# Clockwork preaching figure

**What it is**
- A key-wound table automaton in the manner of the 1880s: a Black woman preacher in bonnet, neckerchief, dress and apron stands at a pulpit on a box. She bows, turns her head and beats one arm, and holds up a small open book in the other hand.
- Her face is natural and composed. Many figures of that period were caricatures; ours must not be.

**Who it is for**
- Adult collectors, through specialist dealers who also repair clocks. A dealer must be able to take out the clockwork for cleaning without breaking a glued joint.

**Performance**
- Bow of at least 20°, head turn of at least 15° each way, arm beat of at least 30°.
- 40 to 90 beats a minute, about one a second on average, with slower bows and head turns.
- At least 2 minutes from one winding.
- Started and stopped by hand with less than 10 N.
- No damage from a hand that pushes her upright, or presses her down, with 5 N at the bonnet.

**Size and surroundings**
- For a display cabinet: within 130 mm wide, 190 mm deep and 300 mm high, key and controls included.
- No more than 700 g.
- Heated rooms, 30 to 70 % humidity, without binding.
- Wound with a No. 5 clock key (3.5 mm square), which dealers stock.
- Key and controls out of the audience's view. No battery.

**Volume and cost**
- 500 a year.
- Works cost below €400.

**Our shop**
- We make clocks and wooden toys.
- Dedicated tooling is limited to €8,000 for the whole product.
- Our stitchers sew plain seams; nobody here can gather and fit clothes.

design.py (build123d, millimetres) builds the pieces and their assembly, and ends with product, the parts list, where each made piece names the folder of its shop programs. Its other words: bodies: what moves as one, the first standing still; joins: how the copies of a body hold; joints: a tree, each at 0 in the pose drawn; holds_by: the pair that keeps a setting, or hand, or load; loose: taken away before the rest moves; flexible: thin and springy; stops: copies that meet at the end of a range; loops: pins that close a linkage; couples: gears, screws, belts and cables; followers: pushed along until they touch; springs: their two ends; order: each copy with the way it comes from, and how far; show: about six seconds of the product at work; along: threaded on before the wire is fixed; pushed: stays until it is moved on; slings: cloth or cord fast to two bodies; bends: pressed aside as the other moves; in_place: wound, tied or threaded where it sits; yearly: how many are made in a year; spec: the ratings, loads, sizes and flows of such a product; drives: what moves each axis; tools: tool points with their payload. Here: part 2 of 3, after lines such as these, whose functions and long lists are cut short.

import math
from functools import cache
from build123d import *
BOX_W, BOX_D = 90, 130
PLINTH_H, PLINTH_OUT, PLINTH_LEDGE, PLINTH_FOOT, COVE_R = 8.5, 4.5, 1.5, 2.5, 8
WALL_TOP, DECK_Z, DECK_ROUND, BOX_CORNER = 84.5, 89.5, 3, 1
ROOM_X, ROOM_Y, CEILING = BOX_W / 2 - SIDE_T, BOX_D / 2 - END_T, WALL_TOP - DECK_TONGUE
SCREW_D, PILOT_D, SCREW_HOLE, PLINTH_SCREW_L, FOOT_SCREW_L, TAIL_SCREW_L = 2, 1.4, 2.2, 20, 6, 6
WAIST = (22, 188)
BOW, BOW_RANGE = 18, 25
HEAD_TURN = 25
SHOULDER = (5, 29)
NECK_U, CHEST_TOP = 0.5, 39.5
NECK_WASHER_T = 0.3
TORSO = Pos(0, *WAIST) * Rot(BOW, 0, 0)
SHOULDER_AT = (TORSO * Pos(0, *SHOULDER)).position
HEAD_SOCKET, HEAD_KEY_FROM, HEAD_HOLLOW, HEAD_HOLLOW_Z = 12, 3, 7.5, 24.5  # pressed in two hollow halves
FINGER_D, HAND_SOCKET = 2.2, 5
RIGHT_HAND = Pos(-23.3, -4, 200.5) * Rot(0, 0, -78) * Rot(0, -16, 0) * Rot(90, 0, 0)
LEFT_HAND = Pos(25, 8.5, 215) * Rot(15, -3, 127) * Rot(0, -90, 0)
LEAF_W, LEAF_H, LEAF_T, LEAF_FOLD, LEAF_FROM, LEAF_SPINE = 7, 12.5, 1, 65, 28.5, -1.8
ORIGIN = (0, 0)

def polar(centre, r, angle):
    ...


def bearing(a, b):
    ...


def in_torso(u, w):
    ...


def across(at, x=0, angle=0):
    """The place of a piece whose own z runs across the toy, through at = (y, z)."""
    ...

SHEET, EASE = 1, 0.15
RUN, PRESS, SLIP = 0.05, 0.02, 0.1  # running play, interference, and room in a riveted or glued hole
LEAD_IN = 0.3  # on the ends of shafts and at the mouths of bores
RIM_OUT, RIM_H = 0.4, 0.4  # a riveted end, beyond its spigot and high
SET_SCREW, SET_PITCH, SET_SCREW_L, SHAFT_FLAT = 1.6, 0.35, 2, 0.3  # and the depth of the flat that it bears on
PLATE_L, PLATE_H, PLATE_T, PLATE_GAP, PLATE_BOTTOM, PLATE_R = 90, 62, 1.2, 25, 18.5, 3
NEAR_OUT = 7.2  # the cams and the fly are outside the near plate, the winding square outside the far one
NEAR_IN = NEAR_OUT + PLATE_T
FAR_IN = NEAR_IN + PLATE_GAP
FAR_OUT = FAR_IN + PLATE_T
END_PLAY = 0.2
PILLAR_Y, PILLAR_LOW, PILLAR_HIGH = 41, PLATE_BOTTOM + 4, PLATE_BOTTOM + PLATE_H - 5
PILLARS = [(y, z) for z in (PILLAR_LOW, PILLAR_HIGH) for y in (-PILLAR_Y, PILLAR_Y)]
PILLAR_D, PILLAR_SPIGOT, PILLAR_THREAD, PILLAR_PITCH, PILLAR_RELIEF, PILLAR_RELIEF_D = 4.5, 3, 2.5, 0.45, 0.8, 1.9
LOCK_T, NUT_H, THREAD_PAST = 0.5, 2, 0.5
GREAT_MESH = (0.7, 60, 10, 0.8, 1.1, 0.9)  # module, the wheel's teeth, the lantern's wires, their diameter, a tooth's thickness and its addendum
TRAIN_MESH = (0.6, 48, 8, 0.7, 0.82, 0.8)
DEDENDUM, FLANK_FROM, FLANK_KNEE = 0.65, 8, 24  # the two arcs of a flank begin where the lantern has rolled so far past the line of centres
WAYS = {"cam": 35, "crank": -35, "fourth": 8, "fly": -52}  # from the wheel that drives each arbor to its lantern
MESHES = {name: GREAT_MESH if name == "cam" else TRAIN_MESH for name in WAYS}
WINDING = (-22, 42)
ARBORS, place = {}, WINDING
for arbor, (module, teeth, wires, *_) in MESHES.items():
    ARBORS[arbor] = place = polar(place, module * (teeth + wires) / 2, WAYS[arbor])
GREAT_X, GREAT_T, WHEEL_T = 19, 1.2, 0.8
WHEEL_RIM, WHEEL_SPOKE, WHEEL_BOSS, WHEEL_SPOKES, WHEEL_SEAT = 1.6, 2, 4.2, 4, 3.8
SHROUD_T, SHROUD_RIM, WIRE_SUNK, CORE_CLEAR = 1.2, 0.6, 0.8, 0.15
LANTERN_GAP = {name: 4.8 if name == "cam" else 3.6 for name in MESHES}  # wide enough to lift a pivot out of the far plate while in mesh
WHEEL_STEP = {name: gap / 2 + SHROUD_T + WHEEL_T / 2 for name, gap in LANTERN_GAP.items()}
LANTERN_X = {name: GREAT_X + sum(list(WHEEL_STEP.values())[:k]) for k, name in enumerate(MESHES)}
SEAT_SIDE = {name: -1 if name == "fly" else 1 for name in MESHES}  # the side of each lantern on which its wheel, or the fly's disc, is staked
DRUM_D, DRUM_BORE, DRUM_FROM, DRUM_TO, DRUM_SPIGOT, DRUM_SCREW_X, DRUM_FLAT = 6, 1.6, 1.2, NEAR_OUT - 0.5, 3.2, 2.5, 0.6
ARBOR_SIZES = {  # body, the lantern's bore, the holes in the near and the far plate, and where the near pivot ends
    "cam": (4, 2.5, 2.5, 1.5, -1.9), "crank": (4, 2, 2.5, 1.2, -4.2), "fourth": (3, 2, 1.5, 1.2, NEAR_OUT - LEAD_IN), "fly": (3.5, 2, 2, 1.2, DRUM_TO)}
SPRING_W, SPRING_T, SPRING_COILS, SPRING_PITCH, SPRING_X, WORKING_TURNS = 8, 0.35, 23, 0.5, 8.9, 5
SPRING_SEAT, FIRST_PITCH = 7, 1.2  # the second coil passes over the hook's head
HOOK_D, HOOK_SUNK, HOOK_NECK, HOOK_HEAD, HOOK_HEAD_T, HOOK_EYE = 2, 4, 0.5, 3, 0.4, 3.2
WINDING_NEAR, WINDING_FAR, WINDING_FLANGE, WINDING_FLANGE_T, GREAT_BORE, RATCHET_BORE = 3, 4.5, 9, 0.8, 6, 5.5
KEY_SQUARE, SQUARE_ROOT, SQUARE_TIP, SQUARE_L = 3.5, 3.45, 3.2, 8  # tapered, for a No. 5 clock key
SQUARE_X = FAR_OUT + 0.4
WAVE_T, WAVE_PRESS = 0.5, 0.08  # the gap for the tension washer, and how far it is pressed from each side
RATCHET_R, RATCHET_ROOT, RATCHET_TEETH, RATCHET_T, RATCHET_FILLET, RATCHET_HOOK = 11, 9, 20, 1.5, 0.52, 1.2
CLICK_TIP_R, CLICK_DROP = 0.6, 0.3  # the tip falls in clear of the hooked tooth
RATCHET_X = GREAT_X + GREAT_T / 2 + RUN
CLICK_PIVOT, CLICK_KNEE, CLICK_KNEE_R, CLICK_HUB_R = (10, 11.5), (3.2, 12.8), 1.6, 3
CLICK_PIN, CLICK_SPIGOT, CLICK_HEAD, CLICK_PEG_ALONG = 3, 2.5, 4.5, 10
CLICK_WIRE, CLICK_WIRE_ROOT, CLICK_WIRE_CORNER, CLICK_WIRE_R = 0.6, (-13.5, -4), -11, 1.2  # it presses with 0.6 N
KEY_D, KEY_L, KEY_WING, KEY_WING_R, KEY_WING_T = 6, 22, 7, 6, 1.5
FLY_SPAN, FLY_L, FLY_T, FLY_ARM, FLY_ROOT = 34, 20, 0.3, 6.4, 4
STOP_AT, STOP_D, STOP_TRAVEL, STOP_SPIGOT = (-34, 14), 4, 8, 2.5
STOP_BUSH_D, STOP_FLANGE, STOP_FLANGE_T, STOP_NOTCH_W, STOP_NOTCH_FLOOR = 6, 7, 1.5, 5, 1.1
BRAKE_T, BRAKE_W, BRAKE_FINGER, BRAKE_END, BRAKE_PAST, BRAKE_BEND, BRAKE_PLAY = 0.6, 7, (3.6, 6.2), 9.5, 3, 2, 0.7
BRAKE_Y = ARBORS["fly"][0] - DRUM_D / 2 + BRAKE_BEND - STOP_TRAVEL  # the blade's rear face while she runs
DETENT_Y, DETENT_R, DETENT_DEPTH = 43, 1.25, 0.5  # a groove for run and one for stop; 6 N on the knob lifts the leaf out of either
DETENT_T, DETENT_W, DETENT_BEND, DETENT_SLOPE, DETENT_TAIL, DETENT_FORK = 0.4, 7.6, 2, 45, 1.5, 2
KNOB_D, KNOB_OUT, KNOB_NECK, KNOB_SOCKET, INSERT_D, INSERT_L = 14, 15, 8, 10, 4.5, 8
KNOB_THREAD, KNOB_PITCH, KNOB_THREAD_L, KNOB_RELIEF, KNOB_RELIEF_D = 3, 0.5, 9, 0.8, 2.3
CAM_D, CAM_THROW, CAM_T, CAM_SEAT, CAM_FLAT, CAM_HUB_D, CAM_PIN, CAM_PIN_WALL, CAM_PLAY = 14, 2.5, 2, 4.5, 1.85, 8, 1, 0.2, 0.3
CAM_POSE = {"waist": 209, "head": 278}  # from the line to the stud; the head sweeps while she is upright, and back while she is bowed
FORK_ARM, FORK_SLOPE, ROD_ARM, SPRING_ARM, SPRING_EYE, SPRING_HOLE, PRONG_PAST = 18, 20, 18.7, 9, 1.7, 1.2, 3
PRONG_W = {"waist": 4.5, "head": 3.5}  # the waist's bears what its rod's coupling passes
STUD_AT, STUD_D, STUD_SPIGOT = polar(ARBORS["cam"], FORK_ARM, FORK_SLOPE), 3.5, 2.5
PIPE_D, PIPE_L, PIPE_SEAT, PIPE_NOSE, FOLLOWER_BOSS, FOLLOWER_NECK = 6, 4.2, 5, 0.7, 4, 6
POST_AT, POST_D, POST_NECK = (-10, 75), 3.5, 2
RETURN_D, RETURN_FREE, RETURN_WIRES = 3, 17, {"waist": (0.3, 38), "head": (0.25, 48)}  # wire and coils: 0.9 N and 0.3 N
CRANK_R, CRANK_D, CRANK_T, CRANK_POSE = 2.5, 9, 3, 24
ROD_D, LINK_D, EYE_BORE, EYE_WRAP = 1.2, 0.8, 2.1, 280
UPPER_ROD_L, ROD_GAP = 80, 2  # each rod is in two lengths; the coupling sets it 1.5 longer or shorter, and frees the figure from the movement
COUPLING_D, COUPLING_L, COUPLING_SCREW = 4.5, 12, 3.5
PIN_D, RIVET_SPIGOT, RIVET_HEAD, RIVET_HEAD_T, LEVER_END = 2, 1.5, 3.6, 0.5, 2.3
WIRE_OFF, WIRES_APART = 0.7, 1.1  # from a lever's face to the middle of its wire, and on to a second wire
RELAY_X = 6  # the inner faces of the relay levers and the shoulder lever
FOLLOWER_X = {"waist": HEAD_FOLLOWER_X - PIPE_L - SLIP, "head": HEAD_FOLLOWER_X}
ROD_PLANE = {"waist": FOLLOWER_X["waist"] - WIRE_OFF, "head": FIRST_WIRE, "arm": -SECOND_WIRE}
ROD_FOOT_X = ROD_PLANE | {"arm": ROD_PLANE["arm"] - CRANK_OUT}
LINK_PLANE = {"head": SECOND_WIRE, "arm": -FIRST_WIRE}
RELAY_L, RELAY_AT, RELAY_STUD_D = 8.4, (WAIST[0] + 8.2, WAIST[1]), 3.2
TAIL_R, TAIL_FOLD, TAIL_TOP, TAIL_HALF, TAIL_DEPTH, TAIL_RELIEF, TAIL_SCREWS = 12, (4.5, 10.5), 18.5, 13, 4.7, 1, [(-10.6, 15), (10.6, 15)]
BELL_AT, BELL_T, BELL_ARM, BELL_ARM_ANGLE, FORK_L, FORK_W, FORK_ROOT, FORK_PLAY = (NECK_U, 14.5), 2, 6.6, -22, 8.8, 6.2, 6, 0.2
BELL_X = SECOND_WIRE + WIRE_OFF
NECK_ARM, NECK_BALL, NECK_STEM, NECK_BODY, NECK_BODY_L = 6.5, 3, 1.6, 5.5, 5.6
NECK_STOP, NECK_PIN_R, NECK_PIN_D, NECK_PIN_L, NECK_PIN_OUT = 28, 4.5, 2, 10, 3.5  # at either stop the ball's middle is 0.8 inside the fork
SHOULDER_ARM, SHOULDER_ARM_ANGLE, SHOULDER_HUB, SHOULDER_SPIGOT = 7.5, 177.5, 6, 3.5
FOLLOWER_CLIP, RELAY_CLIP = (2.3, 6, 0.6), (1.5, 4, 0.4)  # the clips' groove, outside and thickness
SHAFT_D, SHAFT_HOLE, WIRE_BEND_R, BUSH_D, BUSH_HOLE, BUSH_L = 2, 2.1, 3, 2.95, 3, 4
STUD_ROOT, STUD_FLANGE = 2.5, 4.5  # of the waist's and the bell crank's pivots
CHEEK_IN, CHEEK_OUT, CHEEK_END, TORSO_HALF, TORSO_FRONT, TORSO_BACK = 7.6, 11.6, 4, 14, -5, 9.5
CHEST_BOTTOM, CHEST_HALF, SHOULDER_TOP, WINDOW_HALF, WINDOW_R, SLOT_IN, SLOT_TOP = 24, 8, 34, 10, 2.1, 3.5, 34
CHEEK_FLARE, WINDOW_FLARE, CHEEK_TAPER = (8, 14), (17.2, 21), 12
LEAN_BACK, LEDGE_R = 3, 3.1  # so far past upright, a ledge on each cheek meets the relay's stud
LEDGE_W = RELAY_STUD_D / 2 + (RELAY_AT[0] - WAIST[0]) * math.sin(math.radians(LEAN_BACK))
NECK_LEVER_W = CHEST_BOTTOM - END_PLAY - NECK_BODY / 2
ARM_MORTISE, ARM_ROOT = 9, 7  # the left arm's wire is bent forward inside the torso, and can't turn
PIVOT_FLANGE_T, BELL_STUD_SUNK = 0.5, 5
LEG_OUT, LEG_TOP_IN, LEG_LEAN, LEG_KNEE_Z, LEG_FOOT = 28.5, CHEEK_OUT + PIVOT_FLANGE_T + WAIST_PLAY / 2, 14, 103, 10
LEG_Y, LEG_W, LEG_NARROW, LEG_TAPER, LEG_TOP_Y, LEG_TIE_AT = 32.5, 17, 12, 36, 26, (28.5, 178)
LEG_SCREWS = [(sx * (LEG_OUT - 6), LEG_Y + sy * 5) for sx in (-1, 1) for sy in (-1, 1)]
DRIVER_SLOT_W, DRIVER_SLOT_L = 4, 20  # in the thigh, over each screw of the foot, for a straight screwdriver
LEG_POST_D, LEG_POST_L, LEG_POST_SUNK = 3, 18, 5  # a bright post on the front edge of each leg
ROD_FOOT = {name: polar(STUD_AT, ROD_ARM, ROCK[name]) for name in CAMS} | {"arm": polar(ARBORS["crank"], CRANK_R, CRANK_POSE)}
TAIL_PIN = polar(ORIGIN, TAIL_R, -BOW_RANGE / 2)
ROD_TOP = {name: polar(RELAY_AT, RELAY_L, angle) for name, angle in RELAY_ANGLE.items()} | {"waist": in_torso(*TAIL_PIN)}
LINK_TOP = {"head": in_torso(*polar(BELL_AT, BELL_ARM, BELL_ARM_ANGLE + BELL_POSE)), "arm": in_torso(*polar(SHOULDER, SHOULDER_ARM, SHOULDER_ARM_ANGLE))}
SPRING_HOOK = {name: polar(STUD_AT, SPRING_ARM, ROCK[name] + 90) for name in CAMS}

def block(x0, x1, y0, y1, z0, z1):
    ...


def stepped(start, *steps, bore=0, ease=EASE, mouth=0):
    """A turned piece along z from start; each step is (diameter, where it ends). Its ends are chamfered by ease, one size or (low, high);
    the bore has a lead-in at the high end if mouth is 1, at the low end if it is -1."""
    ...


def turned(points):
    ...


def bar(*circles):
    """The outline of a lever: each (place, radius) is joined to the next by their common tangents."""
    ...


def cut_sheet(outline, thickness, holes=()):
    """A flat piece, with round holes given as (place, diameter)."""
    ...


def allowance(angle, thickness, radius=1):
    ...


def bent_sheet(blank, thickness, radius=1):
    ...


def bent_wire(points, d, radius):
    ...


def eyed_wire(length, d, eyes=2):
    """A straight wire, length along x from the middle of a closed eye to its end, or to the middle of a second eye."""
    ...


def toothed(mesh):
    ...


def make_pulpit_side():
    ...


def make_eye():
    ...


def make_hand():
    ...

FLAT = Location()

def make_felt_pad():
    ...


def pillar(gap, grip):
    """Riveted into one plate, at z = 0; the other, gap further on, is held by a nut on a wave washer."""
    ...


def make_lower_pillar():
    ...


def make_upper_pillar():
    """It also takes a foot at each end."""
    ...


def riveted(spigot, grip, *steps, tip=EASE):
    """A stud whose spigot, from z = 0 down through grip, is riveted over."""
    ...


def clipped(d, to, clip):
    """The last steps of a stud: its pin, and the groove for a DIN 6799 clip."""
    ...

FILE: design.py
FOLLOWER_GROOVE = NEAR_OUT - FOLLOWER_X["waist"] + PIPE_NOSE + SLIP


def make_follower_stud():
    return riveted(STUD_SPIGOT, PLATE_T, *clipped(STUD_D, FOLLOWER_GROOVE, FOLLOWER_CLIP), tip=LEAD_IN)


def make_spring_post():
    """Each spring's hook lies in a neck."""
    first, last = (NEAR_OUT - FOLLOWER_X[name] - SHEET for name in ("head", "waist"))
    return riveted(STUD_SPIGOT, PLATE_T, (POST_D, first), (POST_NECK, first + SHEET), (POST_D, last), (POST_NECK, last + SHEET), (POST_D, last + 2 * SHEET))


# ---- Movement: spring, winding arbor and click
COIL_R = SPRING_SEAT / 2 + SPRING_T / 2 + 0.02
COIL_RADII = [COIL_R, *[COIL_R + FIRST_PITCH + k * SPRING_PITCH for k in range(SPRING_COILS)]]
COIL_OUT = COIL_RADII[-1]
SPRING_LOOP = (-math.sqrt(math.dist(WINDING, PILLARS[0]) ** 2 - COIL_OUT**2), -COIL_OUT)
SPRING_ANGLE = bearing(WINDING, PILLARS[0]) - bearing(ORIGIN, SPRING_LOOP)
HOOK_X = SPRING_X + SPRING_W / 2


def make_mainspring():
    """Half circles, wound clockwise outward from the eye to the loop. The eye passes over the hook's head, and is drawn in under it."""
    with BuildPart() as spring:
        with BuildSketch():
            with BuildLine():
                for side in (-SPRING_T / 2, SPRING_T / 2):
                    for inner, outer in zip(COIL_RADII, COIL_RADII[1:]):
                        r, rise = inner + side, outer - inner
                        ThreePointArc((0, -r), (-r, 0), (0, r))
                        ThreePointArc((0, r), (r + rise / 2, -rise / 2), (0, -r - rise))
                Line((0, -COIL_R - SPRING_T / 2), (0, -COIL_R + SPRING_T / 2))
                Polyline((0, -COIL_OUT - SPRING_T / 2), (SPRING_LOOP[0], -COIL_OUT - SPRING_T / 2), (SPRING_LOOP[0], -COIL_OUT + SPRING_T / 2),
                         (0, -COIL_OUT + SPRING_T / 2))
            make_face()
            with Locations(SPRING_LOOP):
                Circle((PILLAR_D + SLIP) / 2 + SPRING_T)
                Circle((PILLAR_D + SLIP) / 2, mode=Mode.SUBTRACT)
        extrude(amount=SPRING_W)
        with BuildSketch(Plane.YZ):
            with Locations(((HOOK_EYE - HOOK_D - RUN) / 2, SPRING_W / 2)):
                Circle(HOOK_EYE / 2)
        extrude(amount=-COIL_R - SPRING_T, mode=Mode.SUBTRACT)
    return spring.part


def winding_arbor_as_turned():
    wheel = GREAT_X - GREAT_T / 2 - WAVE_T
    return stepped(NEAR_OUT - LEAD_IN, (WINDING_NEAR - RUN, NEAR_IN + END_PLAY / 2), (SPRING_SEAT, wheel - WINDING_FLANGE_T), (WINDING_FLANGE, wheel),
                   (GREAT_BORE - RUN, RATCHET_X),
                   (RATCHET_BORE + 2 * PRESS, RATCHET_X + RATCHET_T + 0.5), (RATCHET_BORE - 3 * SLIP, FAR_IN - END_PLAY / 2),
                   (WINDING_FAR - RUN, SQUARE_X + SQUARE_L), ease=LEAD_IN)


def make_winding_arbor():
    with BuildPart() as square:
        for z, side in ((0, SQUARE_ROOT), (SQUARE_L - LEAD_IN, SQUARE_TIP), (SQUARE_L, SQUARE_TIP - 2 * LEAD_IN)):
            with BuildSketch(Plane.XY.offset(SQUARE_X + z)):
                Rectangle(side, side)
        loft(ruled=True)
        add(block(-WINDING_FLANGE, WINDING_FLANGE, -WINDING_FLANGE, WINDING_FLANGE, 0, SQUARE_X))
    with BuildPart() as arbor:
        add(winding_arbor_as_turned())
        add(square.part, mode=Mode.INTERSECT)
        with Locations(Pos(-SPRING_SEAT / 2, 0, HOOK_X) * Rot(0, -90, 0)):  # the hook is pressed down onto its floor
            Hole(HOOK_D / 2, HOOK_SUNK)
    return arbor.part


def make_spring_hook():
    """Its head overhangs the neck by 0.5 all round."""
    return stepped(-HOOK_SUNK, (HOOK_D + PRESS, HOOK_NECK), (HOOK_HEAD, HOOK_NECK + HOOK_HEAD_T), ease=(LEAD_IN, EASE))


CLICK_WIRE_Y, CLICK_WIRE_Z = CLICK_KNEE[1] + CLICK_KNEE_R + CLICK_WIRE / 2, 1
CLICK_WIRE_WAY = bearing(CLICK_WIRE_ROOT, (CLICK_WIRE_CORNER, CLICK_WIRE_Y))
CLICK_PEG = polar(polar(CLICK_WIRE_ROOT, CLICK_PEG_ALONG, CLICK_WIRE_WAY), (CLICK_PIN - RUN + CLICK_WIRE) / 2, CLICK_WIRE_WAY + 90)


def make_great_wheel():
    """A second rivet backs the click's spring, so that its soldered root isn't twisted."""
    return cut_sheet(toothed(GREAT_MESH), GREAT_T,
                     [(ORIGIN, GREAT_BORE), (CLICK_PIVOT, CLICK_SPIGOT), (CLICK_PEG, CLICK_SPIGOT), (CLICK_WIRE_ROOT, CLICK_WIRE + SLIP)])


def make_ratchet():
    """The steep face of one tooth stands on +y, a little undercut; the spring turns it clockwise."""
    corners = [polar(ORIGIN, r, 90 + 360 * k / RATCHET_TEETH + turn) for k in range(RATCHET_TEETH)
               for r, turn in ((RATCHET_ROOT, 0), (RATCHET_R, -RATCHET_HOOK), (RATCHET_R, RATCHET_HOOK))]
    with BuildSketch() as outline:
        Polygon(*corners, align=None)
        fillet([v for v in outline.vertices() if math.hypot(v.X, v.Y) < RATCHET_R - 1], RATCHET_FILLET)
    return cut_sheet(outline.sketch, RATCHET_T, [(ORIGIN, RATCHET_BORE)])


TOOTH_FACE, TOOTH_BACK = (bearing((0, RATCHET_ROOT), polar(ORIGIN, RATCHET_R, 90 + turn))
                          for turn in (-RATCHET_HOOK, RATCHET_HOOK - 360 / RATCHET_TEETH))
CLICK_TIP = polar(polar((0, RATCHET_ROOT + RUN / 5), CLICK_DROP, TOOTH_BACK),
                  CLICK_TIP_R / math.sin(math.radians(TOOTH_FACE - TOOTH_BACK) / 2), (TOOTH_FACE + TOOTH_BACK) / 2)


def make_click():
    return cut_sheet(bar((CLICK_TIP, CLICK_TIP_R), (CLICK_KNEE, CLICK_KNEE_R), (CLICK_PIVOT, CLICK_HUB_R)), RATCHET_T, [(CLICK_PIVOT, CLICK_PIN)])


def shoulder_rivet(shoulder, grip, spigot=RIVET_SPIGOT, pin=PIN_D, head=RIVET_HEAD):
    return riveted(spigot, grip, (pin - RUN, shoulder), (head, shoulder + RIVET_HEAD_T))


def make_click_rivet():
    return shoulder_rivet(RATCHET_T + 2 * SLIP, GREAT_T, CLICK_SPIGOT, CLICK_PIN, CLICK_HEAD)


CLICK_SPRING = [(*CLICK_WIRE_ROOT, -GREAT_T), (*CLICK_WIRE_ROOT, CLICK_WIRE_Z), (CLICK_WIRE_CORNER, CLICK_WIRE_Y, CLICK_WIRE_Z),
                (CLICK_KNEE[0] + 1, CLICK_WIRE_Y, CLICK_WIRE_Z)]


def make_click_spring():
    return bent_wire(CLICK_SPRING, CLICK_WIRE, CLICK_WIRE_R)


def make_key():
    with BuildPart() as key:
        Cylinder(KEY_D / 2, KEY_L, align=(Align.CENTER, Align.CENTER, Align.MIN))
        with BuildSketch(Plane.YZ):
            with Locations((-KEY_WING, KEY_L), (KEY_WING, KEY_L)):
                Circle(KEY_WING_R)
            with Locations((0, KEY_L)):
                Rectangle(2 * KEY_WING, KEY_WING_R)
        extrude(amount=KEY_WING_T / 2, both=True)
        Box(KEY_SQUARE, KEY_SQUARE, SQUARE_L - 1, align=(Align.CENTER, Align.CENTER, Align.MIN), mode=Mode.SUBTRACT)
    return key.part


# ---- Movement: train
def lantern_seat(name):
    """Where the knurl begins and ends on which the lantern, with its wheel, is pressed."""
    return [LANTERN_X[name] + side * (LANTERN_GAP[name] / 2 + SHROUD_T + (WHEEL_T + RIM_H) * (SEAT_SIDE[name] == side)) for side in (-1, 1)]


def train_arbor(name):
    """The lantern stops on the body's shoulder, and the fly's drum on the end of its pivot."""
    body, bore, near_hole, far_hole, end = ARBOR_SIZES[name]
    shoulder, past = lantern_seat(name)
    start = (DRUM_FROM - FLY_T, (DRUM_BORE - RUN, end)) if name == "fly" else (end,)
    with BuildPart() as arbor:
        add(stepped(*start, (near_hole - RUN, NEAR_IN + END_PLAY / 2), (body, shoulder), (bore + PRESS, past), (bore - SLIP, FAR_IN - END_PLAY / 2),
                    (far_hole - RUN, FAR_OUT), ease=LEAD_IN))
        with Locations((0, 0, past)):
            Cone((bore + PRESS) / 2, (bore - SLIP) / 2, LEAD_IN, align=(Align.CENTER, Align.CENTER, Align.MIN))
    return arbor.part


CAM_X = {name: x + (SHEET - CAM_T) / 2 for name, x in FOLLOWER_X.items()}
CAM_HUB_FROM, CAM_HUB_TO = CAM_X["waist"] + CAM_T, CAM_X["head"]
CRANK_X = ROD_FOOT_X["arm"] + WIRE_OFF
CROSS_PIN_X = {"cam": (CAM_HUB_FROM + CAM_HUB_TO) / 2, "crank": CRANK_X + CRANK_T / 2}


def cross_pin(name):
    """The place of the spring pin through an arbor; its own z runs along the arbor's x."""
    return Pos(0, 0, CROSS_PIN_X[name]) * Rot(0, 90, 0)


def pinned_arbor(name):
    with BuildPart() as arbor:
        add(train_arbor(name))
        with Locations(cross_pin(name)):
            Hole(CAM_PIN / 2)
    return arbor.part


def make_cam_arbor():
    return pinned_arbor("cam")


def make_crank_arbor():
    return pinned_arbor("crank")


def make_fourth_arbor():
    return train_arbor("fourth")


def make_fly_arbor():
    """With a flat for the drum's set screw."""
    with BuildPart() as arbor:
        add(train_arbor("fly"))
        add(block(DRUM_FLAT, DRUM_D, -DRUM_D, DRUM_D, 0, DRUM_SCREW_X + SET_SCREW), mode=Mode.SUBTRACT)
    return arbor.part


def wire_places(name):
    module, _, wires, *_ = MESHES[name]
    return [polar(ORIGIN, module * wires / 2, 360 * k / wires) for k in range(wires)]


def wire_hole(name):
    """Where it ends in the lower shroud, and where it begins on the upper one."""
    return -LANTERN_GAP[name] / 2 - WIRE_SUNK, LANTERN_GAP[name] / 2 + SHROUD_T


def lantern(name):
    """Both shrouds are one bobbin, drilled together from the seat's side. The wires are dropped in; the wheel, staked on the seat, shuts them in."""
    module, _, wires, wire, _, addendum = MESHES[name]
    (floor, top), half = wire_hole(name), LANTERN_GAP[name] / 2
    shroud, core = module * wires + wire + 2 * SHROUD_RIM, module * wires - 2 * (addendum + CORE_CLEAR)
    with BuildPart() as bobbin:
        add(stepped(-top, (shroud, -half), (core, half), (shroud, top), (WHEEL_SEAT - RUN, top + WHEEL_T), (WHEEL_SEAT + 2 * RIM_OUT, top + WHEEL_T + RIM_H),
                    bore=ARBOR_SIZES[name][1], ease=0.1, mouth=-1))
        with BuildSketch(Plane.XY.offset(top)):
            with Locations(*wire_places(name)):
                Circle((wire + RUN) / 2)
        extrude(amount=floor - top, mode=Mode.SUBTRACT)
    return bobbin.part


def lantern_wire(name):
    floor, top = wire_hole(name)
    return stepped(floor, (MESHES[name][3], top - SLIP), ease=0)


def make_cam_collet():
    return lantern("cam")


def make_train_collet():
    return lantern("crank")


def make_fly_disc():
    """The fly's lantern has no wheel: this disc shuts its wires in."""
    return stepped(0, (2 * WHEEL_BOSS - WHEEL_RIM, WHEEL_T), bore=WHEEL_SEAT, ease=0.1)


def make_cam_trundle():
    return lantern_wire("cam")


def make_train_trundle():
    return lantern_wire("crank")


def make_train_wheel():
    """The second, third and fourth wheel are alike; staking swells the lantern's seat into the hole."""
    module, teeth, *_ = TRAIN_MESH
    with BuildSketch() as windows:
        Circle(module * teeth / 2 - DEDENDUM - WHEEL_RIM)
        Circle(WHEEL_BOSS, mode=Mode.SUBTRACT)
        with PolarLocations(0, WHEEL_SPOKES):
            Rectangle(module * teeth, WHEEL_SPOKE, align=(Align.MIN, Align.CENTER), mode=Mode.SUBTRACT)
        fillet(windows.vertices(), 0.5)
    with BuildPart() as wheel:
        add(cut_sheet(toothed(TRAIN_MESH), WHEEL_T, [(ORIGIN, WHEEL_SEAT)]))
        extrude(windows.sketch, WHEEL_T, dir=(0, 0, 1), mode=Mode.SUBTRACT)
    return wheel.part


def fly_blank():
    """An arm across the arbor, with a vane folded up from each end."""
    width, half, edge = allowance(90, FLY_T), FLY_SPAN / 2, FLY_ARM / 2
    line, tip = edge + FLY_T + width / 2, edge + width + FLY_L - FLY_T
    corners = [(half, -edge), (half, tip), (FLY_ROOT, tip), (FLY_ROOT, edge)]
    with BuildSketch() as blank:
        Polygon(*corners, *[(-x, -y) for x, y in corners], align=None)
        fillet([v for v in blank.vertices() if abs(v.X) > FLY_ROOT + 1 or abs(v.Y) > edge + 1], 1.5)
    return blank.sketch, [(ORIGIN, DRUM_SPIGOT + RUN)], (FLY_ROOT, 0), [((FLY_ROOT, line), (half, line), 90), ((-FLY_ROOT, -line), (-half, -line), 90)]


def make_fly():
    return bent_sheet(fly_blank(), FLY_T)


def drum_as_turned():
    return stepped(DRUM_FROM - FLY_T - RIM_H, (DRUM_SPIGOT + 2 * RIM_OUT, DRUM_FROM - FLY_T), (DRUM_SPIGOT - RUN, DRUM_FROM), (DRUM_D, DRUM_TO),
                   bore=DRUM_BORE, mouth=1)


def make_fly_collet():
    """The drum on which the fly is staked and the brake bears; its set screw comes from +x, beside the brake's track."""
    with BuildPart() as drum:
        add(drum_as_turned())
        with Locations(Pos(DRUM_D / 2, 0, DRUM_SCREW_X) * Rot(0, 90, 0)):
            Hole(SET_SCREW / 2, DRUM_D / 2)
    return drum.part


# ---- Stop: a rod that slides in a long bush in the rear wall. Along z, its pieces count from the blade's rear face.
STOP_L, DETENT_AT = BOX_D / 2 - BRAKE_Y, DETENT_Y - BRAKE_Y
STOP_GROOVES = (DETENT_AT - STOP_TRAVEL, DETENT_AT)


def stop_lever_as_turned():
    return riveted(STOP_SPIGOT, BRAKE_T, (STOP_D, STOP_L), (KNOB_RELIEF_D, STOP_L + KNOB_RELIEF), (KNOB_THREAD, STOP_L + KNOB_THREAD_L), tip=LEAD_IN)


def make_stop_lever():
    with BuildPart() as rod:
        add(stop_lever_as_turned())
        with Locations(*[(0, 0, z) for z in STOP_GROOVES]):
            Torus(STOP_D / 2 - DETENT_DEPTH + DETENT_R, DETENT_R, mode=Mode.SUBTRACT)
    return rod.part


def stop_bush_as_turned():
    flange = ROOM_Y - DETENT_T - BRAKE_Y
    return stepped(STOP_TRAVEL, (STOP_BUSH_D, flange - STOP_FLANGE_T), (STOP_FLANGE, flange), (STOP_BUSH_D - RUN, STOP_L), bore=STOP_D + RUN,
                   ease=(EASE, LEAD_IN), mouth=-1)


def make_stop_bush():
    """The blade stops on one end and the knob on the other; the leaf reaches the rod through a notch."""
    with BuildPart() as bush:
        add(stop_bush_as_turned())
        add(block(-STOP_FLANGE, STOP_FLANGE, -STOP_FLANGE, -STOP_NOTCH_FLOOR, DETENT_AT - STOP_NOTCH_W / 2, DETENT_AT + STOP_NOTCH_W / 2), mode=Mode.SUBTRACT)
    return bush.part


DETENT_OUTER = DETENT_T * (1 + DETENT_BEND)
DETENT_HIGH = DETENT_OUTER + STOP_FLANGE / 2  # from the leaf's back to the rod's axis


def stop_spring_blank():
    """y runs from the wall. The forked foot straddles the bush behind its flange; the nose is a V that lies in the rod's groove."""
    slope, fold, slight = math.radians(DETENT_SLOPE), allowance(90, DETENT_T, DETENT_BEND), allowance(DETENT_SLOPE, DETENT_T, DETENT_BEND)
    rounds, half = 2 * DETENT_OUTER - DETENT_T, DETENT_W / 2
    flank = (DETENT_HIGH - STOP_D / 2 + DETENT_DEPTH - DETENT_T - rounds * (1 - math.cos(slope))) / math.sin(slope)
    knee = ROOM_Y - DETENT_Y - rounds * math.sin(slope) - flank * math.cos(slope)
    nose, axis = knee + 2 * slight + flank, DETENT_OUTER - fold - STOP_FLANGE / 2
    with BuildSketch() as blank:
        with Locations((0, axis - DETENT_FORK)):
            Rectangle(DETENT_W, nose + slight + DETENT_TAIL - axis + DETENT_FORK, align=(Align.CENTER, Align.MIN))
            SlotCenterToCenter(2 * DETENT_FORK, STOP_BUSH_D, rotation=90, mode=Mode.SUBTRACT)
        fillet(blank.vertices().group_by(Axis.Y)[-1], 0.5)
    lines = [(nose, 1, -2 * DETENT_SLOPE), (knee + slight / 2, 1, DETENT_SLOPE), (DETENT_OUTER - fold / 2, -1, 90)]
    return blank.sketch, [], (0, knee / 2), [((-way * half, y), (way * half, y), angle) for y, way, angle in lines]


def make_stop_spring():
    return bent_sheet(stop_spring_blank(), DETENT_T, DETENT_BEND)


def make_brake_blade():
    """It passes under the fly and rises in front of the drum. Its end runs between the plinth and the near plate, which keep it from turning,
    with room for the walls to shrink."""
    (x, z), (inner, outer), half = STOP_AT, BRAKE_FINGER, BRAKE_W / 2
    heel, toe, top = PLINTH_H + BRAKE_PLAY - z, PLATE_BOTTOM - BRAKE_PLAY - z, ARBORS["fly"][1] + BRAKE_PAST - z
    with BuildSketch() as outline:
        Polygon((0, -half), (BRAKE_W, heel), (BRAKE_END - x, heel), (BRAKE_END - x, toe), (outer - x, toe), (outer - x, top),
                (inner - x, top), (inner - x, heel + BRAKE_W), (BRAKE_W, heel + BRAKE_W), (0, half), align=None)
        fillet([v for v in outline.vertices() if v.X > 1], 0.6)
        Circle(half)
    return cut_sheet(outline.sketch, BRAKE_T, [(ORIGIN, STOP_SPIGOT)])


def knob_as_turned():
    with BuildPart() as knob:
        Cylinder(KNOB_NECK / 2, KNOB_OUT, align=(Align.CENTER, Align.CENTER, Align.MIN))
        with Locations((0, 0, KNOB_OUT)):
            Sphere(KNOB_D / 2)
    return knob.part

def make_stop_knob():
    with BuildPart() as knob:
        add(knob_as_turned())
        with Locations(Rot(180, 0, 0)):
            Hole((INSERT_D + SLIP) / 2, KNOB_SOCKET)
    return knob.part


def make_knob_insert():
    """Glued flush into the knob, it screws up to the rod's shoulder."""
    return stepped(0, (INSERT_D, INSERT_L), bore=KNOB_THREAD, ease=(0, LEAD_IN))


# ---- Cams, followers and crank
def make_cam():
    """The flat in its hole faces the lobe."""
    with BuildPart() as cam:
        add(stepped(0, (CAM_D, CAM_T), ease=0.1))
        with BuildSketch():
            with Locations((-CAM_THROW, 0)):
                Circle(CAM_SEAT / 2)
            with Locations((CAM_FLAT - CAM_THROW, 0)):
                Rectangle(CAM_SEAT, CAM_SEAT, align=(Align.MIN, Align.CENTER), mode=Mode.SUBTRACT)
        extrude(amount=CAM_T, mode=Mode.SUBTRACT)
    return cam.part


def cam_hub_as_turned():
    seat, rim = CAM_SEAT - RUN, CAM_SEAT + 2 * RIM_OUT
    return stepped(CAM_HUB_FROM - CAM_T - RIM_H, (rim, CAM_HUB_FROM - CAM_T), (seat, CAM_HUB_FROM), (CAM_HUB_D, CAM_HUB_TO),
                   (seat, CAM_HUB_TO + CAM_T), (rim, CAM_HUB_TO + CAM_T + RIM_H), bore=ARBOR_SIZES["cam"][2])


def make_cam_hub():
    """A cam is staked on each end; the flats of the two seats time the head against the bow."""
    with BuildPart() as hub:
        add(cam_hub_as_turned())
        for name, x in CAM_X.items():
            add(Rot(0, 0, FORK_SLOPE + CAM_POSE[name]) * block(CAM_FLAT - RUN / 2, CAM_SEAT, -CAM_SEAT, CAM_SEAT, x, x + CAM_T), mode=Mode.SUBTRACT)
        with Locations(cross_pin("cam")):
            Hole(CAM_PIN / 2)
    return hub.part


def follower(prong, lower_prong):
    """The rod's arm lies on +x, the fork slopes down on the other side, and the spring's arm stands above."""
    throat, tip, gap = FORK_ARM - CAM_THROW - 0.5, FORK_ARM + CAM_THROW + PRONG_PAST, CAM_D + CAM_PLAY
    with BuildSketch() as outline:
        with Locations(Rot(0, 0, FORK_SLOPE)):
            with Locations((-throat, 0)):
                Circle(gap / 2 + prong)
                Rectangle(tip, gap + 2 * prong, align=(Align.MAX, Align.CENTER))
                Rectangle(throat, FOLLOWER_NECK, align=(Align.MIN, Align.CENTER))
                Circle(gap / 2, mode=Mode.SUBTRACT)
                Rectangle(tip, gap, align=(Align.MAX, Align.CENTER), mode=Mode.SUBTRACT)
            with Locations((-tip, 0)):
                Rectangle(tip, 2 * gap, align=(Align.MAX, Align.CENTER), mode=Mode.SUBTRACT)
            if not lower_prong:
                with Locations((0, -FOLLOWER_NECK / 2)):
                    Rectangle(2 * tip, gap, align=(Align.MAX, Align.MAX), mode=Mode.SUBTRACT)
        fillet(outline.vertices().sort_by_distance((0, 0, 0))[-4 if lower_prong else -2:], 1)
        add(bar(((0, SPRING_ARM), SPRING_EYE), (ORIGIN, FOLLOWER_BOSS), ((ROD_ARM, 0), LEVER_END)))
    return cut_sheet(outline.sketch, SHEET, [(ORIGIN, PIPE_SEAT), ((ROD_ARM, 0), RIVET_SPIGOT), ((0, SPRING_ARM), SPRING_HOLE)])


def make_follower():
    return follower(PRONG_W["head"], True)


def make_waist_follower():
    """Open below: pushed upright by hand, she lifts it off its cam against the spring, and nothing bends."""
    return follower(PRONG_W["waist"], False)


def make_follower_hub():
    """The follower is soldered against its shoulder, at z = SHEET; on the stud it lets the prong wander 0.3."""
    return stepped(-PIPE_NOSE, (PIPE_SEAT - RUN, SHEET), (PIPE_D, PIPE_L - PIPE_NOSE), bore=STUD_D, mouth=1)


def spring_span(name):
    """Inside its hooks: from the near side of the follower's hole round the post's neck."""
    return math.dist(SPRING_HOOK[name], POST_AT) - SPRING_HOLE / 2 + POST_NECK / 2


def return_spring(name):
    with BuildPart() as spring:
        Cylinder(RETURN_D / 2, spring_span(name), align=(Align.CENTER, Align.CENTER, Align.MIN))
        Hole(RETURN_D / 2 - RETURN_WIRES[name][0])
    return spring.part


def make_waist_spring():
    return return_spring("waist")


def make_head_spring():
    return return_spring("head")


def make_crank():
    with BuildPart() as crank:
        add(stepped(0, (CRANK_D, CRANK_T), bore=ARBOR_SIZES["crank"][2], mouth=1))
        with Locations((0, CRANK_R)):
            Hole(RIVET_SPIGOT / 2)
        with Locations(Pos(0, 0, -CRANK_X) * cross_pin("crank")):
            Hole(CAM_PIN / 2)
    return crank.part


def make_crank_pin():
    return shoulder_rivet(2 * WIRE_OFF, CRANK_T)


# ---- Wires, rivets and levers. Each eye is closed on the bender, and its rivet is put through it before that is staked.
def make_link_rivet():
    return shoulder_rivet(2 * WIRE_OFF, SHEET)


def make_bell_rivet():
    return shoulder_rivet(2 * WIRE_OFF, BELL_T)


def make_relay_rivet():
    return shoulder_rivet(2 * WIRE_OFF + WIRES_APART, SHEET)


def lower_rod_length(name):
    return math.dist(ROD_FOOT[name], ROD_TOP[name]) - UPPER_ROD_L - ROD_GAP


def make_waist_rod():
    return eyed_wire(lower_rod_length("waist"), ROD_D, 1)


def make_head_rod():
    return eyed_wire(lower_rod_length("head"), ROD_D, 1)


def make_arm_rod():
    return eyed_wire(lower_rod_length("arm"), ROD_D, 1)


def make_upper_rod():
    return eyed_wire(UPPER_ROD_L, ROD_D, 1)


def coupling_as_turned():
    with BuildPart() as sleeve:
        add(stepped(0, (COUPLING_D, COUPLING_L / 2), bore=ROD_D + SLIP, ease=(0, EASE), mouth=1))
        mirror(about=Plane.XY)
    return sleeve.part


def make_coupling():
    """A set screw from +x pinches each rod; forced by hand, a rod slips at about 45 N before anything bends."""
    with BuildPart() as coupling:
        add(coupling_as_turned())
        with Locations(*[Pos(COUPLING_D / 2, 0, z) * Rot(0, 90, 0) for z in (-COUPLING_SCREW, COUPLING_SCREW)]):
            Hole(SET_SCREW / 2, COUPLING_D / 2)
    return coupling.part


def make_head_link():
    return eyed_wire(math.dist(ROD_TOP["head"], LINK_TOP["head"]), LINK_D)


def make_arm_link():
    return eyed_wire(math.dist(ROD_TOP["arm"], LINK_TOP["arm"]), LINK_D)


def make_relay_lever():
    return cut_sheet(bar((ORIGIN, LEVER_END), ((RELAY_L, 0), LEVER_END - 0.2)), SHEET, [(ORIGIN, PIN_D), ((RELAY_L, 0), RIVET_SPIGOT)])


RELAY_GROOVE, BELL_GROOVE = LEG_TOP_IN - RELAY_X + SLIP, CHEEK_IN - BELL_X + SLIP


def make_relay_stud():
    return riveted(PIN_D, SHEET, (RELAY_STUD_D, RELAY_GROOVE - SHEET - 2 * SLIP), *clipped(PIN_D, RELAY_GROOVE, RELAY_CLIP), tip=LEAD_IN)


def make_bell_stud():
    """Glued into the cheek up to its flange before the bell crank goes on; flange and clip leave that 0.2 of end play."""
    return stepped(-BELL_STUD_SUNK, (STUD_ROOT - RUN, 0), (STUD_FLANGE, BELL_GROOVE - BELL_T - 2 * SLIP), *clipped(PIN_D, BELL_GROOVE, RELAY_CLIP),
                   ease=LEAD_IN)


def make_bell_crank():
    """Its fork, along +y, takes the ball of the neck lever."""
    pin, slot = polar(ORIGIN, BELL_ARM, BELL_ARM_ANGLE), NECK_BALL + FORK_PLAY
    with BuildSketch() as outline:
        Rectangle(FORK_W, FORK_L, align=(Align.CENTER, Align.MIN))
        fillet(outline.vertices().group_by(Axis.Y)[-1], 0.6)
        add(bar((ORIGIN, FORK_W / 2), (pin, PIN_D)))
        with Locations((0, FORK_L)):
            SlotCenterToCenter(2 * (FORK_L - FORK_ROOT), slot, rotation=90, mode=Mode.SUBTRACT)
    return cut_sheet(outline.sketch, BELL_T, [(ORIGIN, PIN_D), (pin, RIVET_SPIGOT)])


def neck_lever_as_turned():
    with BuildPart() as lever:
        add(stepped(-NECK_BODY_L / 2, (NECK_BODY, NECK_BODY_L / 2), ease=0.3))
        Cylinder(NECK_STEM / 2, NECK_ARM, align=(Align.CENTER, Align.CENTER, Align.MIN))
        with Locations((0, 0, NECK_ARM)):
            Sphere(NECK_BALL / 2)
    return lever.part


def make_neck_lever():
    """The spindle passes along x, and the set screw comes from -y."""
    with BuildPart() as lever:
        add(neck_lever_as_turned())
        with Locations(Rot(0, 90, 0)):
            Hole((SHAFT_D + RUN) / 2)
        with Locations(Pos(0, -NECK_BODY / 2, 0) * Rot(90, 0, 0)):
            Hole(SET_SCREW / 2, NECK_BODY / 2)
    return lever.part


SHOULDER_HUB_L = WINDOW_HALF - RELAY_X - SHEET - END_PLAY / 2


def make_shoulder_hub():
    """The lever is soldered against the face z = 0; the set screw comes from +x."""
    with BuildPart() as hub:
        add(stepped(-SHOULDER_HUB_L, (SHOULDER_HUB, 0), (SHOULDER_SPIGOT - RUN, RELAY_X + SHEET - SLOT_IN - END_PLAY / 2), bore=SHAFT_D + RUN, mouth=-1))
        with Locations(Pos(SHOULDER_HUB / 2, 0, -SHOULDER_HUB_L / 2) * Rot(0, 90, 0)):
            Hole(SET_SCREW / 2, SHOULDER_HUB / 2)
    return hub.part


def make_shoulder_lever():
    return cut_sheet(bar((ORIGIN, SHOULDER_HUB / 2), ((SHOULDER_ARM, 0), LEVER_END - 0.2)), SHEET,
                     [(ORIGIN, SHOULDER_SPIGOT), ((SHOULDER_ARM, 0), RIVET_SPIGOT)])


def tail_blank():
    """Seen from behind the torso, with x reversed: a plate that lies on both cheeks and ties them, and a blade folded back from it."""
    width, (low, high) = allowance(90, SHEET), TAIL_FOLD
    start = -FOLLOWER_X["waist"] - 2 * SHEET  # where the bend begins
    root = start + width - 2 * SHEET  # the torso's back, counted along the blade
    pin, edge = (root + TAIL_PIN[0] - TORSO_BACK, TAIL_PIN[1]), root + TAIL_DEPTH
    with BuildSketch() as blank:
        Polygon((-TAIL_HALF, TAIL_TOP), (-TAIL_HALF, high), (-CHEEK_OUT + 1, low), (start + width + TAIL_RELIEF / 2, low),
                (start + width + TAIL_RELIEF / 2, low - TAIL_RELIEF), (pin[0] - LEVER_END, low - 3 * TAIL_RELIEF), (pin[0] - LEVER_END, pin[1]), (edge, pin[1]),
                (edge, high), (start - TAIL_RELIEF / 2, high), (start - TAIL_RELIEF / 2, high + TAIL_RELIEF), (TAIL_HALF, high + TAIL_RELIEF),
                (TAIL_HALF, TAIL_TOP), align=None)
        fillet([v for v in blank.vertices() if abs(v.X) > CHEEK_IN or v.X == edge and v.Y == high], 1.5)
        with Locations(pin):
            Circle(LEVER_END)
    line = start + width / 2
    return blank.sketch, [(pin, RIVET_SPIGOT), *[(at, SCREW_HOLE) for at in TAIL_SCREWS]], (-CHEEK_IN, high), [((line, high), (line, low), 90)]


def make_waist_tail():
    return bent_sheet(tail_blank(), SHEET)


# ---- Legs, torso and arms
LEG_HOLES = [(WAIST, STUD_ROOT), (RELAY_AT, PIN_D), (LEG_TIE_AT, PILLAR_SPIGOT)]


def leg_blank(hand):
    """y is the height over the table as far as the knee; the foot and the thigh fold inward, toward +z."""
    lean, fold, slight = math.radians(LEG_LEAN), allowance(90, SHEET), allowance(LEG_LEAN, SHEET)
    thigh = (LEG_OUT - LEG_TOP_IN - SHEET - 3 * SHEET * (1 - math.cos(lean))) / math.sin(lean)
    ankle, hip = DECK_Z + 2 * SHEET - fold / 2, LEG_KNEE_Z + slight + thigh
    top = hip + slight + WAIST[1] - LEG_KNEE_Z - 3 * SHEET * math.sin(lean) - thigh * math.cos(lean)
    sole = ankle - fold / 2 + 2 * SHEET
    wide, upper = [(y - width / 2, y + width / 2) for y, width in ((LEG_Y, LEG_W), (LEG_TOP_Y, LEG_NARROW))]
    rows = [(sole - LEG_FOOT, wide), (LEG_KNEE_Z + LEG_TAPER, wide), (hip - 3, upper), (top, upper)]
    with BuildSketch() as blank:
        Polygon(*[(side[1], y) for y, side in rows], *[(side[0], y) for y, side in rows[::-1]], align=None)
        fillet(blank.vertices().group_by(Axis.Y)[0], 2)
        add(bar(((WAIST[0], top), 3.2), ((RELAY_AT[0], top), 2.5)))
        with Locations(*[(y, LEG_KNEE_Z + slight + (LEG_OUT - SHEET / 2 - x) / math.sin(lean)) for x, y in LEG_SCREWS if x > 0]):
            SlotOverall(DRIVER_SLOT_L, DRIVER_SLOT_W, rotation=90, mode=Mode.SUBTRACT)
    holes = [*[((y, top + z - WAIST[1]), d) for (y, z), d in LEG_HOLES], *[((y, sole - LEG_OUT + x), SCREW_HOLE) for x, y in LEG_SCREWS if x > 0]]
    bends = [(upper, hip + slight / 2, -LEG_LEAN, 1), (wide, LEG_KNEE_Z + slight / 2, LEG_LEAN, 1), (wide, ankle, 90, -1)]
    bends = [(*[(x, y) for x in sorted(hand * x for x in side)[::way]], angle) for side, y, angle, way in bends]
    return blank.sketch if hand > 0 else blank.sketch.mirror(Plane.YZ), [((hand * x, y), d) for (x, y), d in holes], (hand * LEG_Y, DECK_Z + 7), bends


def make_right_leg():
    return bent_sheet(leg_blank(1), SHEET)


def make_left_leg():
    return bent_sheet(leg_blank(-1), SHEET)


def make_leg_tie():
    """It makes one braced frame of the two legs."""
    return pillar(2 * LEG_TOP_IN, SHEET)


def torso_front():
    """Two cheeks under a chest; the slot on her right takes the shoulder lever."""
    outer = [(CHEEK_OUT, -CHEEK_END), (CHEEK_OUT, CHEEK_FLARE[0]), (TORSO_HALF, CHEEK_FLARE[1]), (TORSO_HALF, SHOULDER_TOP), (CHEST_HALF, CHEST_TOP)]
    inner = [(CHEEK_IN, -CHEEK_END), (CHEEK_IN, WINDOW_FLARE[0]), (WINDOW_HALF, WINDOW_FLARE[1] - 1)]
    roof = [(-WINDOW_HALF, SLOT_TOP), (-SLOT_IN, SLOT_TOP), (-SLOT_IN, CHEST_BOTTOM), (WINDOW_HALF, CHEST_BOTTOM)]
    with BuildSketch() as front:
        Polygon(*outer, *[(-x, w) for x, w in outer[::-1] + inner], *roof, *inner[::-1], align=None)
        window = [v for v in front.vertices() if abs(v.X) < WINDOW_HALF + 0.1 and WINDOW_FLARE[0] + 1 < v.Y < CHEST_TOP - 1]
        fillet([v for v in window if v.Y > CHEST_BOTTOM + 1 or abs(v.X) > SLOT_IN + 1], WINDOW_R)
    return front.sketch


def torso_side():
    with BuildSketch() as side:
        Circle(CHEEK_END)
        Polygon((0, LEDGE_W), (TORSO_BACK, LEDGE_W), (TORSO_BACK, CHEST_TOP), (TORSO_FRONT, CHEST_TOP), (TORSO_FRONT, CHEEK_TAPER),
                polar(ORIGIN, CHEEK_END, 185), align=None)
        fillet(side.vertices().sort_by_distance((CHEEK_END, LEDGE_W, 0))[0], LEDGE_R)
    return side.sketch


TORSO_HOLES = [  # where each starts, the way it goes, diameter and depth
    ((0, NECK_U, CHEST_TOP), (0, 0, -1), BUSH_HOLE, CHEST_TOP - CHEST_BOTTOM + 1),
    ((0, NECK_U + NECK_PIN_R, CHEST_TOP), (0, 0, -1), NECK_PIN_D + RUN, NECK_PIN_L - NECK_PIN_OUT),
    ((-TORSO_HALF, *SHOULDER), (1, 0, 0), BUSH_HOLE, TORSO_HALF - SLOT_IN + BUSH_L + 0.5),
    ((TORSO_HALF, *BELL_AT), (-1, 0, 0), STUD_ROOT, TORSO_HALF - CHEEK_IN + 1),
    ((-CHEEK_OUT, 0, 0), (1, 0, 0), BUSH_HOLE, 2 * CHEEK_OUT + 1),
    *[((x, TORSO_BACK, w), (0, -1, 0), PILOT_D, TAIL_SCREW_L - SHEET) for x, w in TAIL_SCREWS]]


def arm_mortise():
    with BuildSketch() as mortise:
        with Locations((SHOULDER[0] - ARM_ROOT / 2, SHOULDER[1])):
            SlotCenterToCenter(ARM_ROOT, SHAFT_HOLE)
    return mortise.sketch


def make_torso():
    with BuildPart() as torso:
        with BuildSketch(Plane.XZ):
            add(torso_front())
        extrude(amount=TORSO_HALF, both=True)
        with BuildSketch(Plane.YZ):
            add(torso_side())
        extrude(amount=TORSO_HALF, both=True, mode=Mode.INTERSECT)
        with BuildSketch(Plane.YZ.offset(TORSO_HALF)):
            add(arm_mortise())
        extrude(amount=-ARM_MORTISE, mode=Mode.SUBTRACT)
        for at, way, d, depth in TORSO_HOLES:
            with Locations(Plane(at, z_dir=way)):
                Cylinder(d / 2, depth, align=(Align.CENTER, Align.CENTER, Align.MIN), mode=Mode.SUBTRACT)
    return torso.part


def make_bush():
    """Its mouth is at z = 0."""
    return stepped(0, (BUSH_D, BUSH_L), bore=SHAFT_D + RUN, ease=(0, EASE), mouth=-1)


def make_pivot_pin():
    """Riveted into a leg, it runs in a bush of the torso; its flange takes the side thrust."""
    return riveted(STUD_ROOT, SHEET, (STUD_FLANGE, PIVOT_FLANGE_T), (PIN_D - RUN, PIVOT_FLANGE_T + BUSH_L), tip=LEAD_IN)


SPINDLE_FROM, SPINDLE_TO = NECK_LEVER_W - NECK_BODY / 2 - 0.5, CHEST_TOP + NECK_WASHER_T + HEAD_SOCKET - SLIP
SPINDLE_FLATS = [(SPINDLE_FROM, NECK_LEVER_W + SET_SCREW), (CHEST_TOP + NECK_WASHER_T + HEAD_KEY_FROM - SLIP, SPINDLE_TO)]


def spindle_as_cut():
    return stepped(SPINDLE_FROM, (SHAFT_D, SPINDLE_TO), ease=(LEAD_IN, 0))


def make_neck_spindle():
    """Two flats in line, for the lever's set screw and for the head's socket, put the face square to the lever."""
    with BuildPart() as spindle:
        add(spindle_as_cut())
        for span in SPINDLE_FLATS:
            add(block(-SHAFT_D, SHAFT_D, -SHAFT_D, SHAFT_FLAT - SHAFT_D / 2, *span), mode=Mode.SUBTRACT)
    return spindle.part


def arm_wire(start, corner, hand, forearm):
    """From inside the torso along the shoulder's axis, down to the elbow, and into the hand's socket."""
    return [(start, SHOULDER_AT.Y, SHOULDER_AT.Z), (corner, SHOULDER_AT.Y, SHOULDER_AT.Z), tuple((hand * Pos(-forearm)).position),
            tuple((hand * Pos(HAND_SOCKET - SLIP)).position)]


ARM_ROOT_X = TORSO_HALF - ARM_MORTISE + SHAFT_HOLE / 2
RIGHT_ARM = arm_wire(BUSH_L - SLOT_IN, -21.5, RIGHT_HAND, 5)
LEFT_ARM = [(ARM_ROOT_X, *in_torso(SHOULDER[0] - ARM_ROOT, SHOULDER[1])), *arm_wire(ARM_ROOT_X, 20.5, LEFT_HAND, 6)]
SHOULDER_SCREW_X = -RELAY_X - SHEET - SHOULDER_HUB_L / 2
ARM_FLAT = (SHOULDER_SCREW_X - 1.3, SHOULDER_SCREW_X + 1.3, SHOULDER_AT.Y + SHAFT_D / 2 - SHAFT_FLAT, SHOULDER_AT.Y + SHAFT_D,
            SHOULDER_AT.Z - SHAFT_D, SHOULDER_AT.Z + SHAFT_D)


def make_right_arm():
    """The shoulder shaft and the upper arm are one wire; a flat between the bushes takes the hub's set screw."""
    with BuildPart() as arm:
        add(bent_wire(RIGHT_ARM, SHAFT_D, WIRE_BEND_R))
        add(block(*ARM_FLAT), mode=Mode.SUBTRACT)
    return arm.part


def make_left_arm():
    return bent_wire(LEFT_ARM, SHAFT_D, WIRE_BEND_R)


# ---- Standard parts
def make_plinth_screw():
    return turned([(0, 0), (SCREW_D, 0), (SCREW_D / 2, -1), (SCREW_D / 2, 2.4 - PLINTH_SCREW_L), (0.1, -PLINTH_SCREW_L), (0, -PLINTH_SCREW_L)])


def make_wood_screw():
    with BuildPart() as screw:
        add(turned([(0, 1.4), (1.1, 1.2), (1.8, 0.6), (SCREW_D, 0), (SCREW_D / 2, 0), (SCREW_D / 2, 1.5 - FOOT_SCREW_L), (0.1, -FOOT_SCREW_L),
                    (0, -FOOT_SCREW_L)]))
        with Locations((0, 0, 1.4)):
            Box(2 * SCREW_D, 0.5, 1.5, mode=Mode.SUBTRACT)
    return screw.part


def make_pillar_nut():
    with BuildPart() as nut:
        with BuildSketch():
            RegularPolygon(2.5, 6, major_radius=False)
        extrude(amount=NUT_H)
        Hole(PILLAR_THREAD / 2)
    return nut.part


def washer(bore, outside, thickness):
    return stepped(0, (outside, thickness), bore=bore, ease=0)


def e_clip(groove, outside, thickness):
    with BuildPart() as clip:
        add(washer(groove, outside, thickness))
        Box(outside, 0.85 * groove, thickness, align=(Align.MIN, Align.CENTER, Align.MIN), mode=Mode.SUBTRACT)
    return clip.part


def make_set_screw():
    with BuildPart() as screw:
        add(stepped(-SET_SCREW_L, (SET_SCREW, 0), ease=0.19))
        with BuildSketch():
            RegularPolygon(0.35, 6, major_radius=False)
        extrude(amount=-0.8, mode=Mode.SUBTRACT)
    return screw.part


def bowed_washer(bore, outside, thickness):
    """At its free height, which is more than the gap that it sits in."""
    low, high = -WAVE_PRESS, WAVE_T + WAVE_PRESS - thickness
    with BuildPart() as bowed:
        with BuildSketch(Plane.XZ):
            with BuildLine():
                for up in (0, thickness):
                    ThreePointArc((-outside / 2, low + up), (0, high + up), (outside / 2, low + up))
                for x in (-outside / 2, outside / 2):
                    Line((x, low), (x, low + thickness))
            make_face()
        extrude(amount=outside, both=True)
        Cylinder(outside / 2 - 0.01, outside, mode=Mode.INTERSECT)
        Hole(bore / 2)
    return bowed.part


def make_tension_washer():
    return bowed_washer(6.2, 9, 0.15)


def make_lock_washer():
    return washer(2.7, 6, LOCK_T)


def make_neck_washer():
    return washer(2.2, 5, NECK_WASHER_T)


def make_follower_clip():
    return e_clip(*FOLLOWER_CLIP)


def make_relay_clip():
    return e_clip(*RELAY_CLIP)


def make_neck_pin():
    return stepped(0, (NECK_PIN_D, NECK_PIN_L), ease=0.2)


def make_leg_post():
    return stepped(0, (LEG_POST_D, LEG_POST_L), ease=LEAD_IN)


def make_hub_pin():
    """ISO 8752, as it sits in its hole."""
    with BuildPart() as pin:
        add(stepped(0, (CAM_PIN, CAM_HUB_D), bore=CAM_PIN - 2 * CAM_PIN_WALL, ease=0.1))
        Box(0.1, CAM_PIN, CAM_HUB_D, align=(Align.CENTER, Align.MIN, Align.MIN), mode=Mode.SUBTRACT)
    return pin.part


# ---- Where the pieces stand
FLIP = Rot(180, 0, 0)
REARWARD = Rot(-90, 0, 0)
GREAT = across(WINDING, 0, WAYS["cam"] + 13 * 360 / GREAT_MESH[1])  # the click's rivets are turned away from the second wheel
COILED = across(WINDING, 0, SPRING_ANGLE)
HOOK = COILED * Pos(-SPRING_SEAT / 2, 0, HOOK_X) * Rot(0, -90, 0)
LANTERNS = {name: across(ARBORS[name], LANTERN_X[name], WAYS[name] + 180) * (FLIP if SEAT_SIDE[name] < 0 else FLAT) for name in MESHES}
TRAIN = list(MESHES)[1:]
DRIVES = dict(zip(MESHES, TRAIN))
PINNED = {"cam": across(ARBORS["cam"]), "crank": across(ARBORS["crank"], 0, CRANK_POSE - 90)}
DRUM = across(ARBORS["fly"], 0, -90)
SHOULDER_LEVER = across(in_torso(*SHOULDER), -RELAY_X - SHEET, BOW + SHOULDER_ARM_ANGLE)
SHOULDER_HUB_AT = across(in_torso(*SHOULDER), -RELAY_X - SHEET)
SPINDLE = TORSO * Pos(0, NECK_U) * Rot(0, 0, -HEAD_TURN)
NECK_LEVER = SPINDLE * Pos(0, 0, NECK_LEVER_W) * Rot(0, 90, 0)
STOP = Pos(STOP_AT[0], BRAKE_Y, STOP_AT[1]) * REARWARD
LEG_TIE = across(LEG_TIE_AT, -LEG_TOP_IN)
OPEN_BOOK = LEFT_HAND * Plane((LEAF_FROM + LEAF_H, LEAF_SPINE, -FINGER_D / 2), (0, -1, 0), (0, 0, -1)).location
UPPER_ARM = Vector(RIGHT_ARM[2]) - Vector(RIGHT_ARM[1])
RODS = {"waist": FLAT, "head": FLIP, "arm": FLIP}  # each runs on the side of its eyes away from the legs' tie


def wheel_place(name):
    return across(ARBORS[name], LANTERN_X[name] + WHEEL_STEP[name] - WHEEL_T / 2, WAYS[DRIVES[name]])


def trundle_places(*names):
    return [LANTERNS[name] * Pos(*at) for name in names for at in wire_places(name)]


def rod_place(name):
    lean = bearing((0, ROD_FOOT_X[name]), (math.dist(ROD_FOOT[name], ROD_TOP[name]), ROD_PLANE[name]))
    return across(ROD_FOOT[name], ROD_FOOT_X[name], bearing(ROD_FOOT[name], ROD_TOP[name])) * Rot(0, -lean, 0) * RODS[name]


def upper_rod_place(name):
    return rod_place(name) * Pos(math.dist(ROD_FOOT[name], ROD_TOP[name])) * Rot(0, 180, 0)


def coupling_place(name):
    """Its screws face away from the other rods: to the front on the arm's, else to the rear."""
    at = rod_place(name) * Pos(lower_rod_length(name) + ROD_GAP / 2, -(EYE_BORE + ROD_D) / 2)
    return at * RODS[name].inverse() * Rot(0, 90, 0) * Rot(0, 0, 90 if name == "arm" else -90)


def screw_place(hub, shaft, z):
    """A set screw that comes from the hub's +x and bears so far from its axis."""
    return hub * Pos(shaft + SET_SCREW_L, 0, z) * Rot(0, 90, 0)


def link_place(name):
    return across(ROD_TOP[name], LINK_PLANE[name], bearing(ROD_TOP[name], LINK_TOP[name])) * FLIP


def clip_place(at, x, side, clip, angle):
    """In a groove that begins at x and runs toward side."""
    return across(at, x + side * (clip[2] + RUN) / 2 - clip[2] / 2, angle)


def spring_place(name):
    way = bearing(SPRING_HOOK[name], POST_AT)
    return across(polar(SPRING_HOOK[name], SPRING_HOLE / 2, way), FOLLOWER_X[name] + SHEET / 2, way) * Rot(0, 90, 0)


def nut_place(at):
    return across(at, NEAR_OUT - SHEET * (at[1] == PILLAR_HIGH)) * FLIP


NUTS = [*map(nut_place, PILLARS), across(LEG_TIE_AT, LEG_TOP_IN + SHEET)]


def foot_place(y, far):
    return Plane((FAR_OUT + SHEET if far else NEAR_OUT - SHEET, y, PILLAR_HIGH), (0, -1 if far else 1, 0), (-1 if far else 1, 0, 0)).location


if __name__ == "__main__":
    hand, eye, pad, side, leg_post = make_hand(), make_eye(), make_felt_pad(), make_pulpit_side(), make_leg_post()
    lower_pillar, upper_pillar, lock_washer, nut = make_lower_pillar(), make_upper_pillar(), make_lock_washer(), make_pillar_nut()
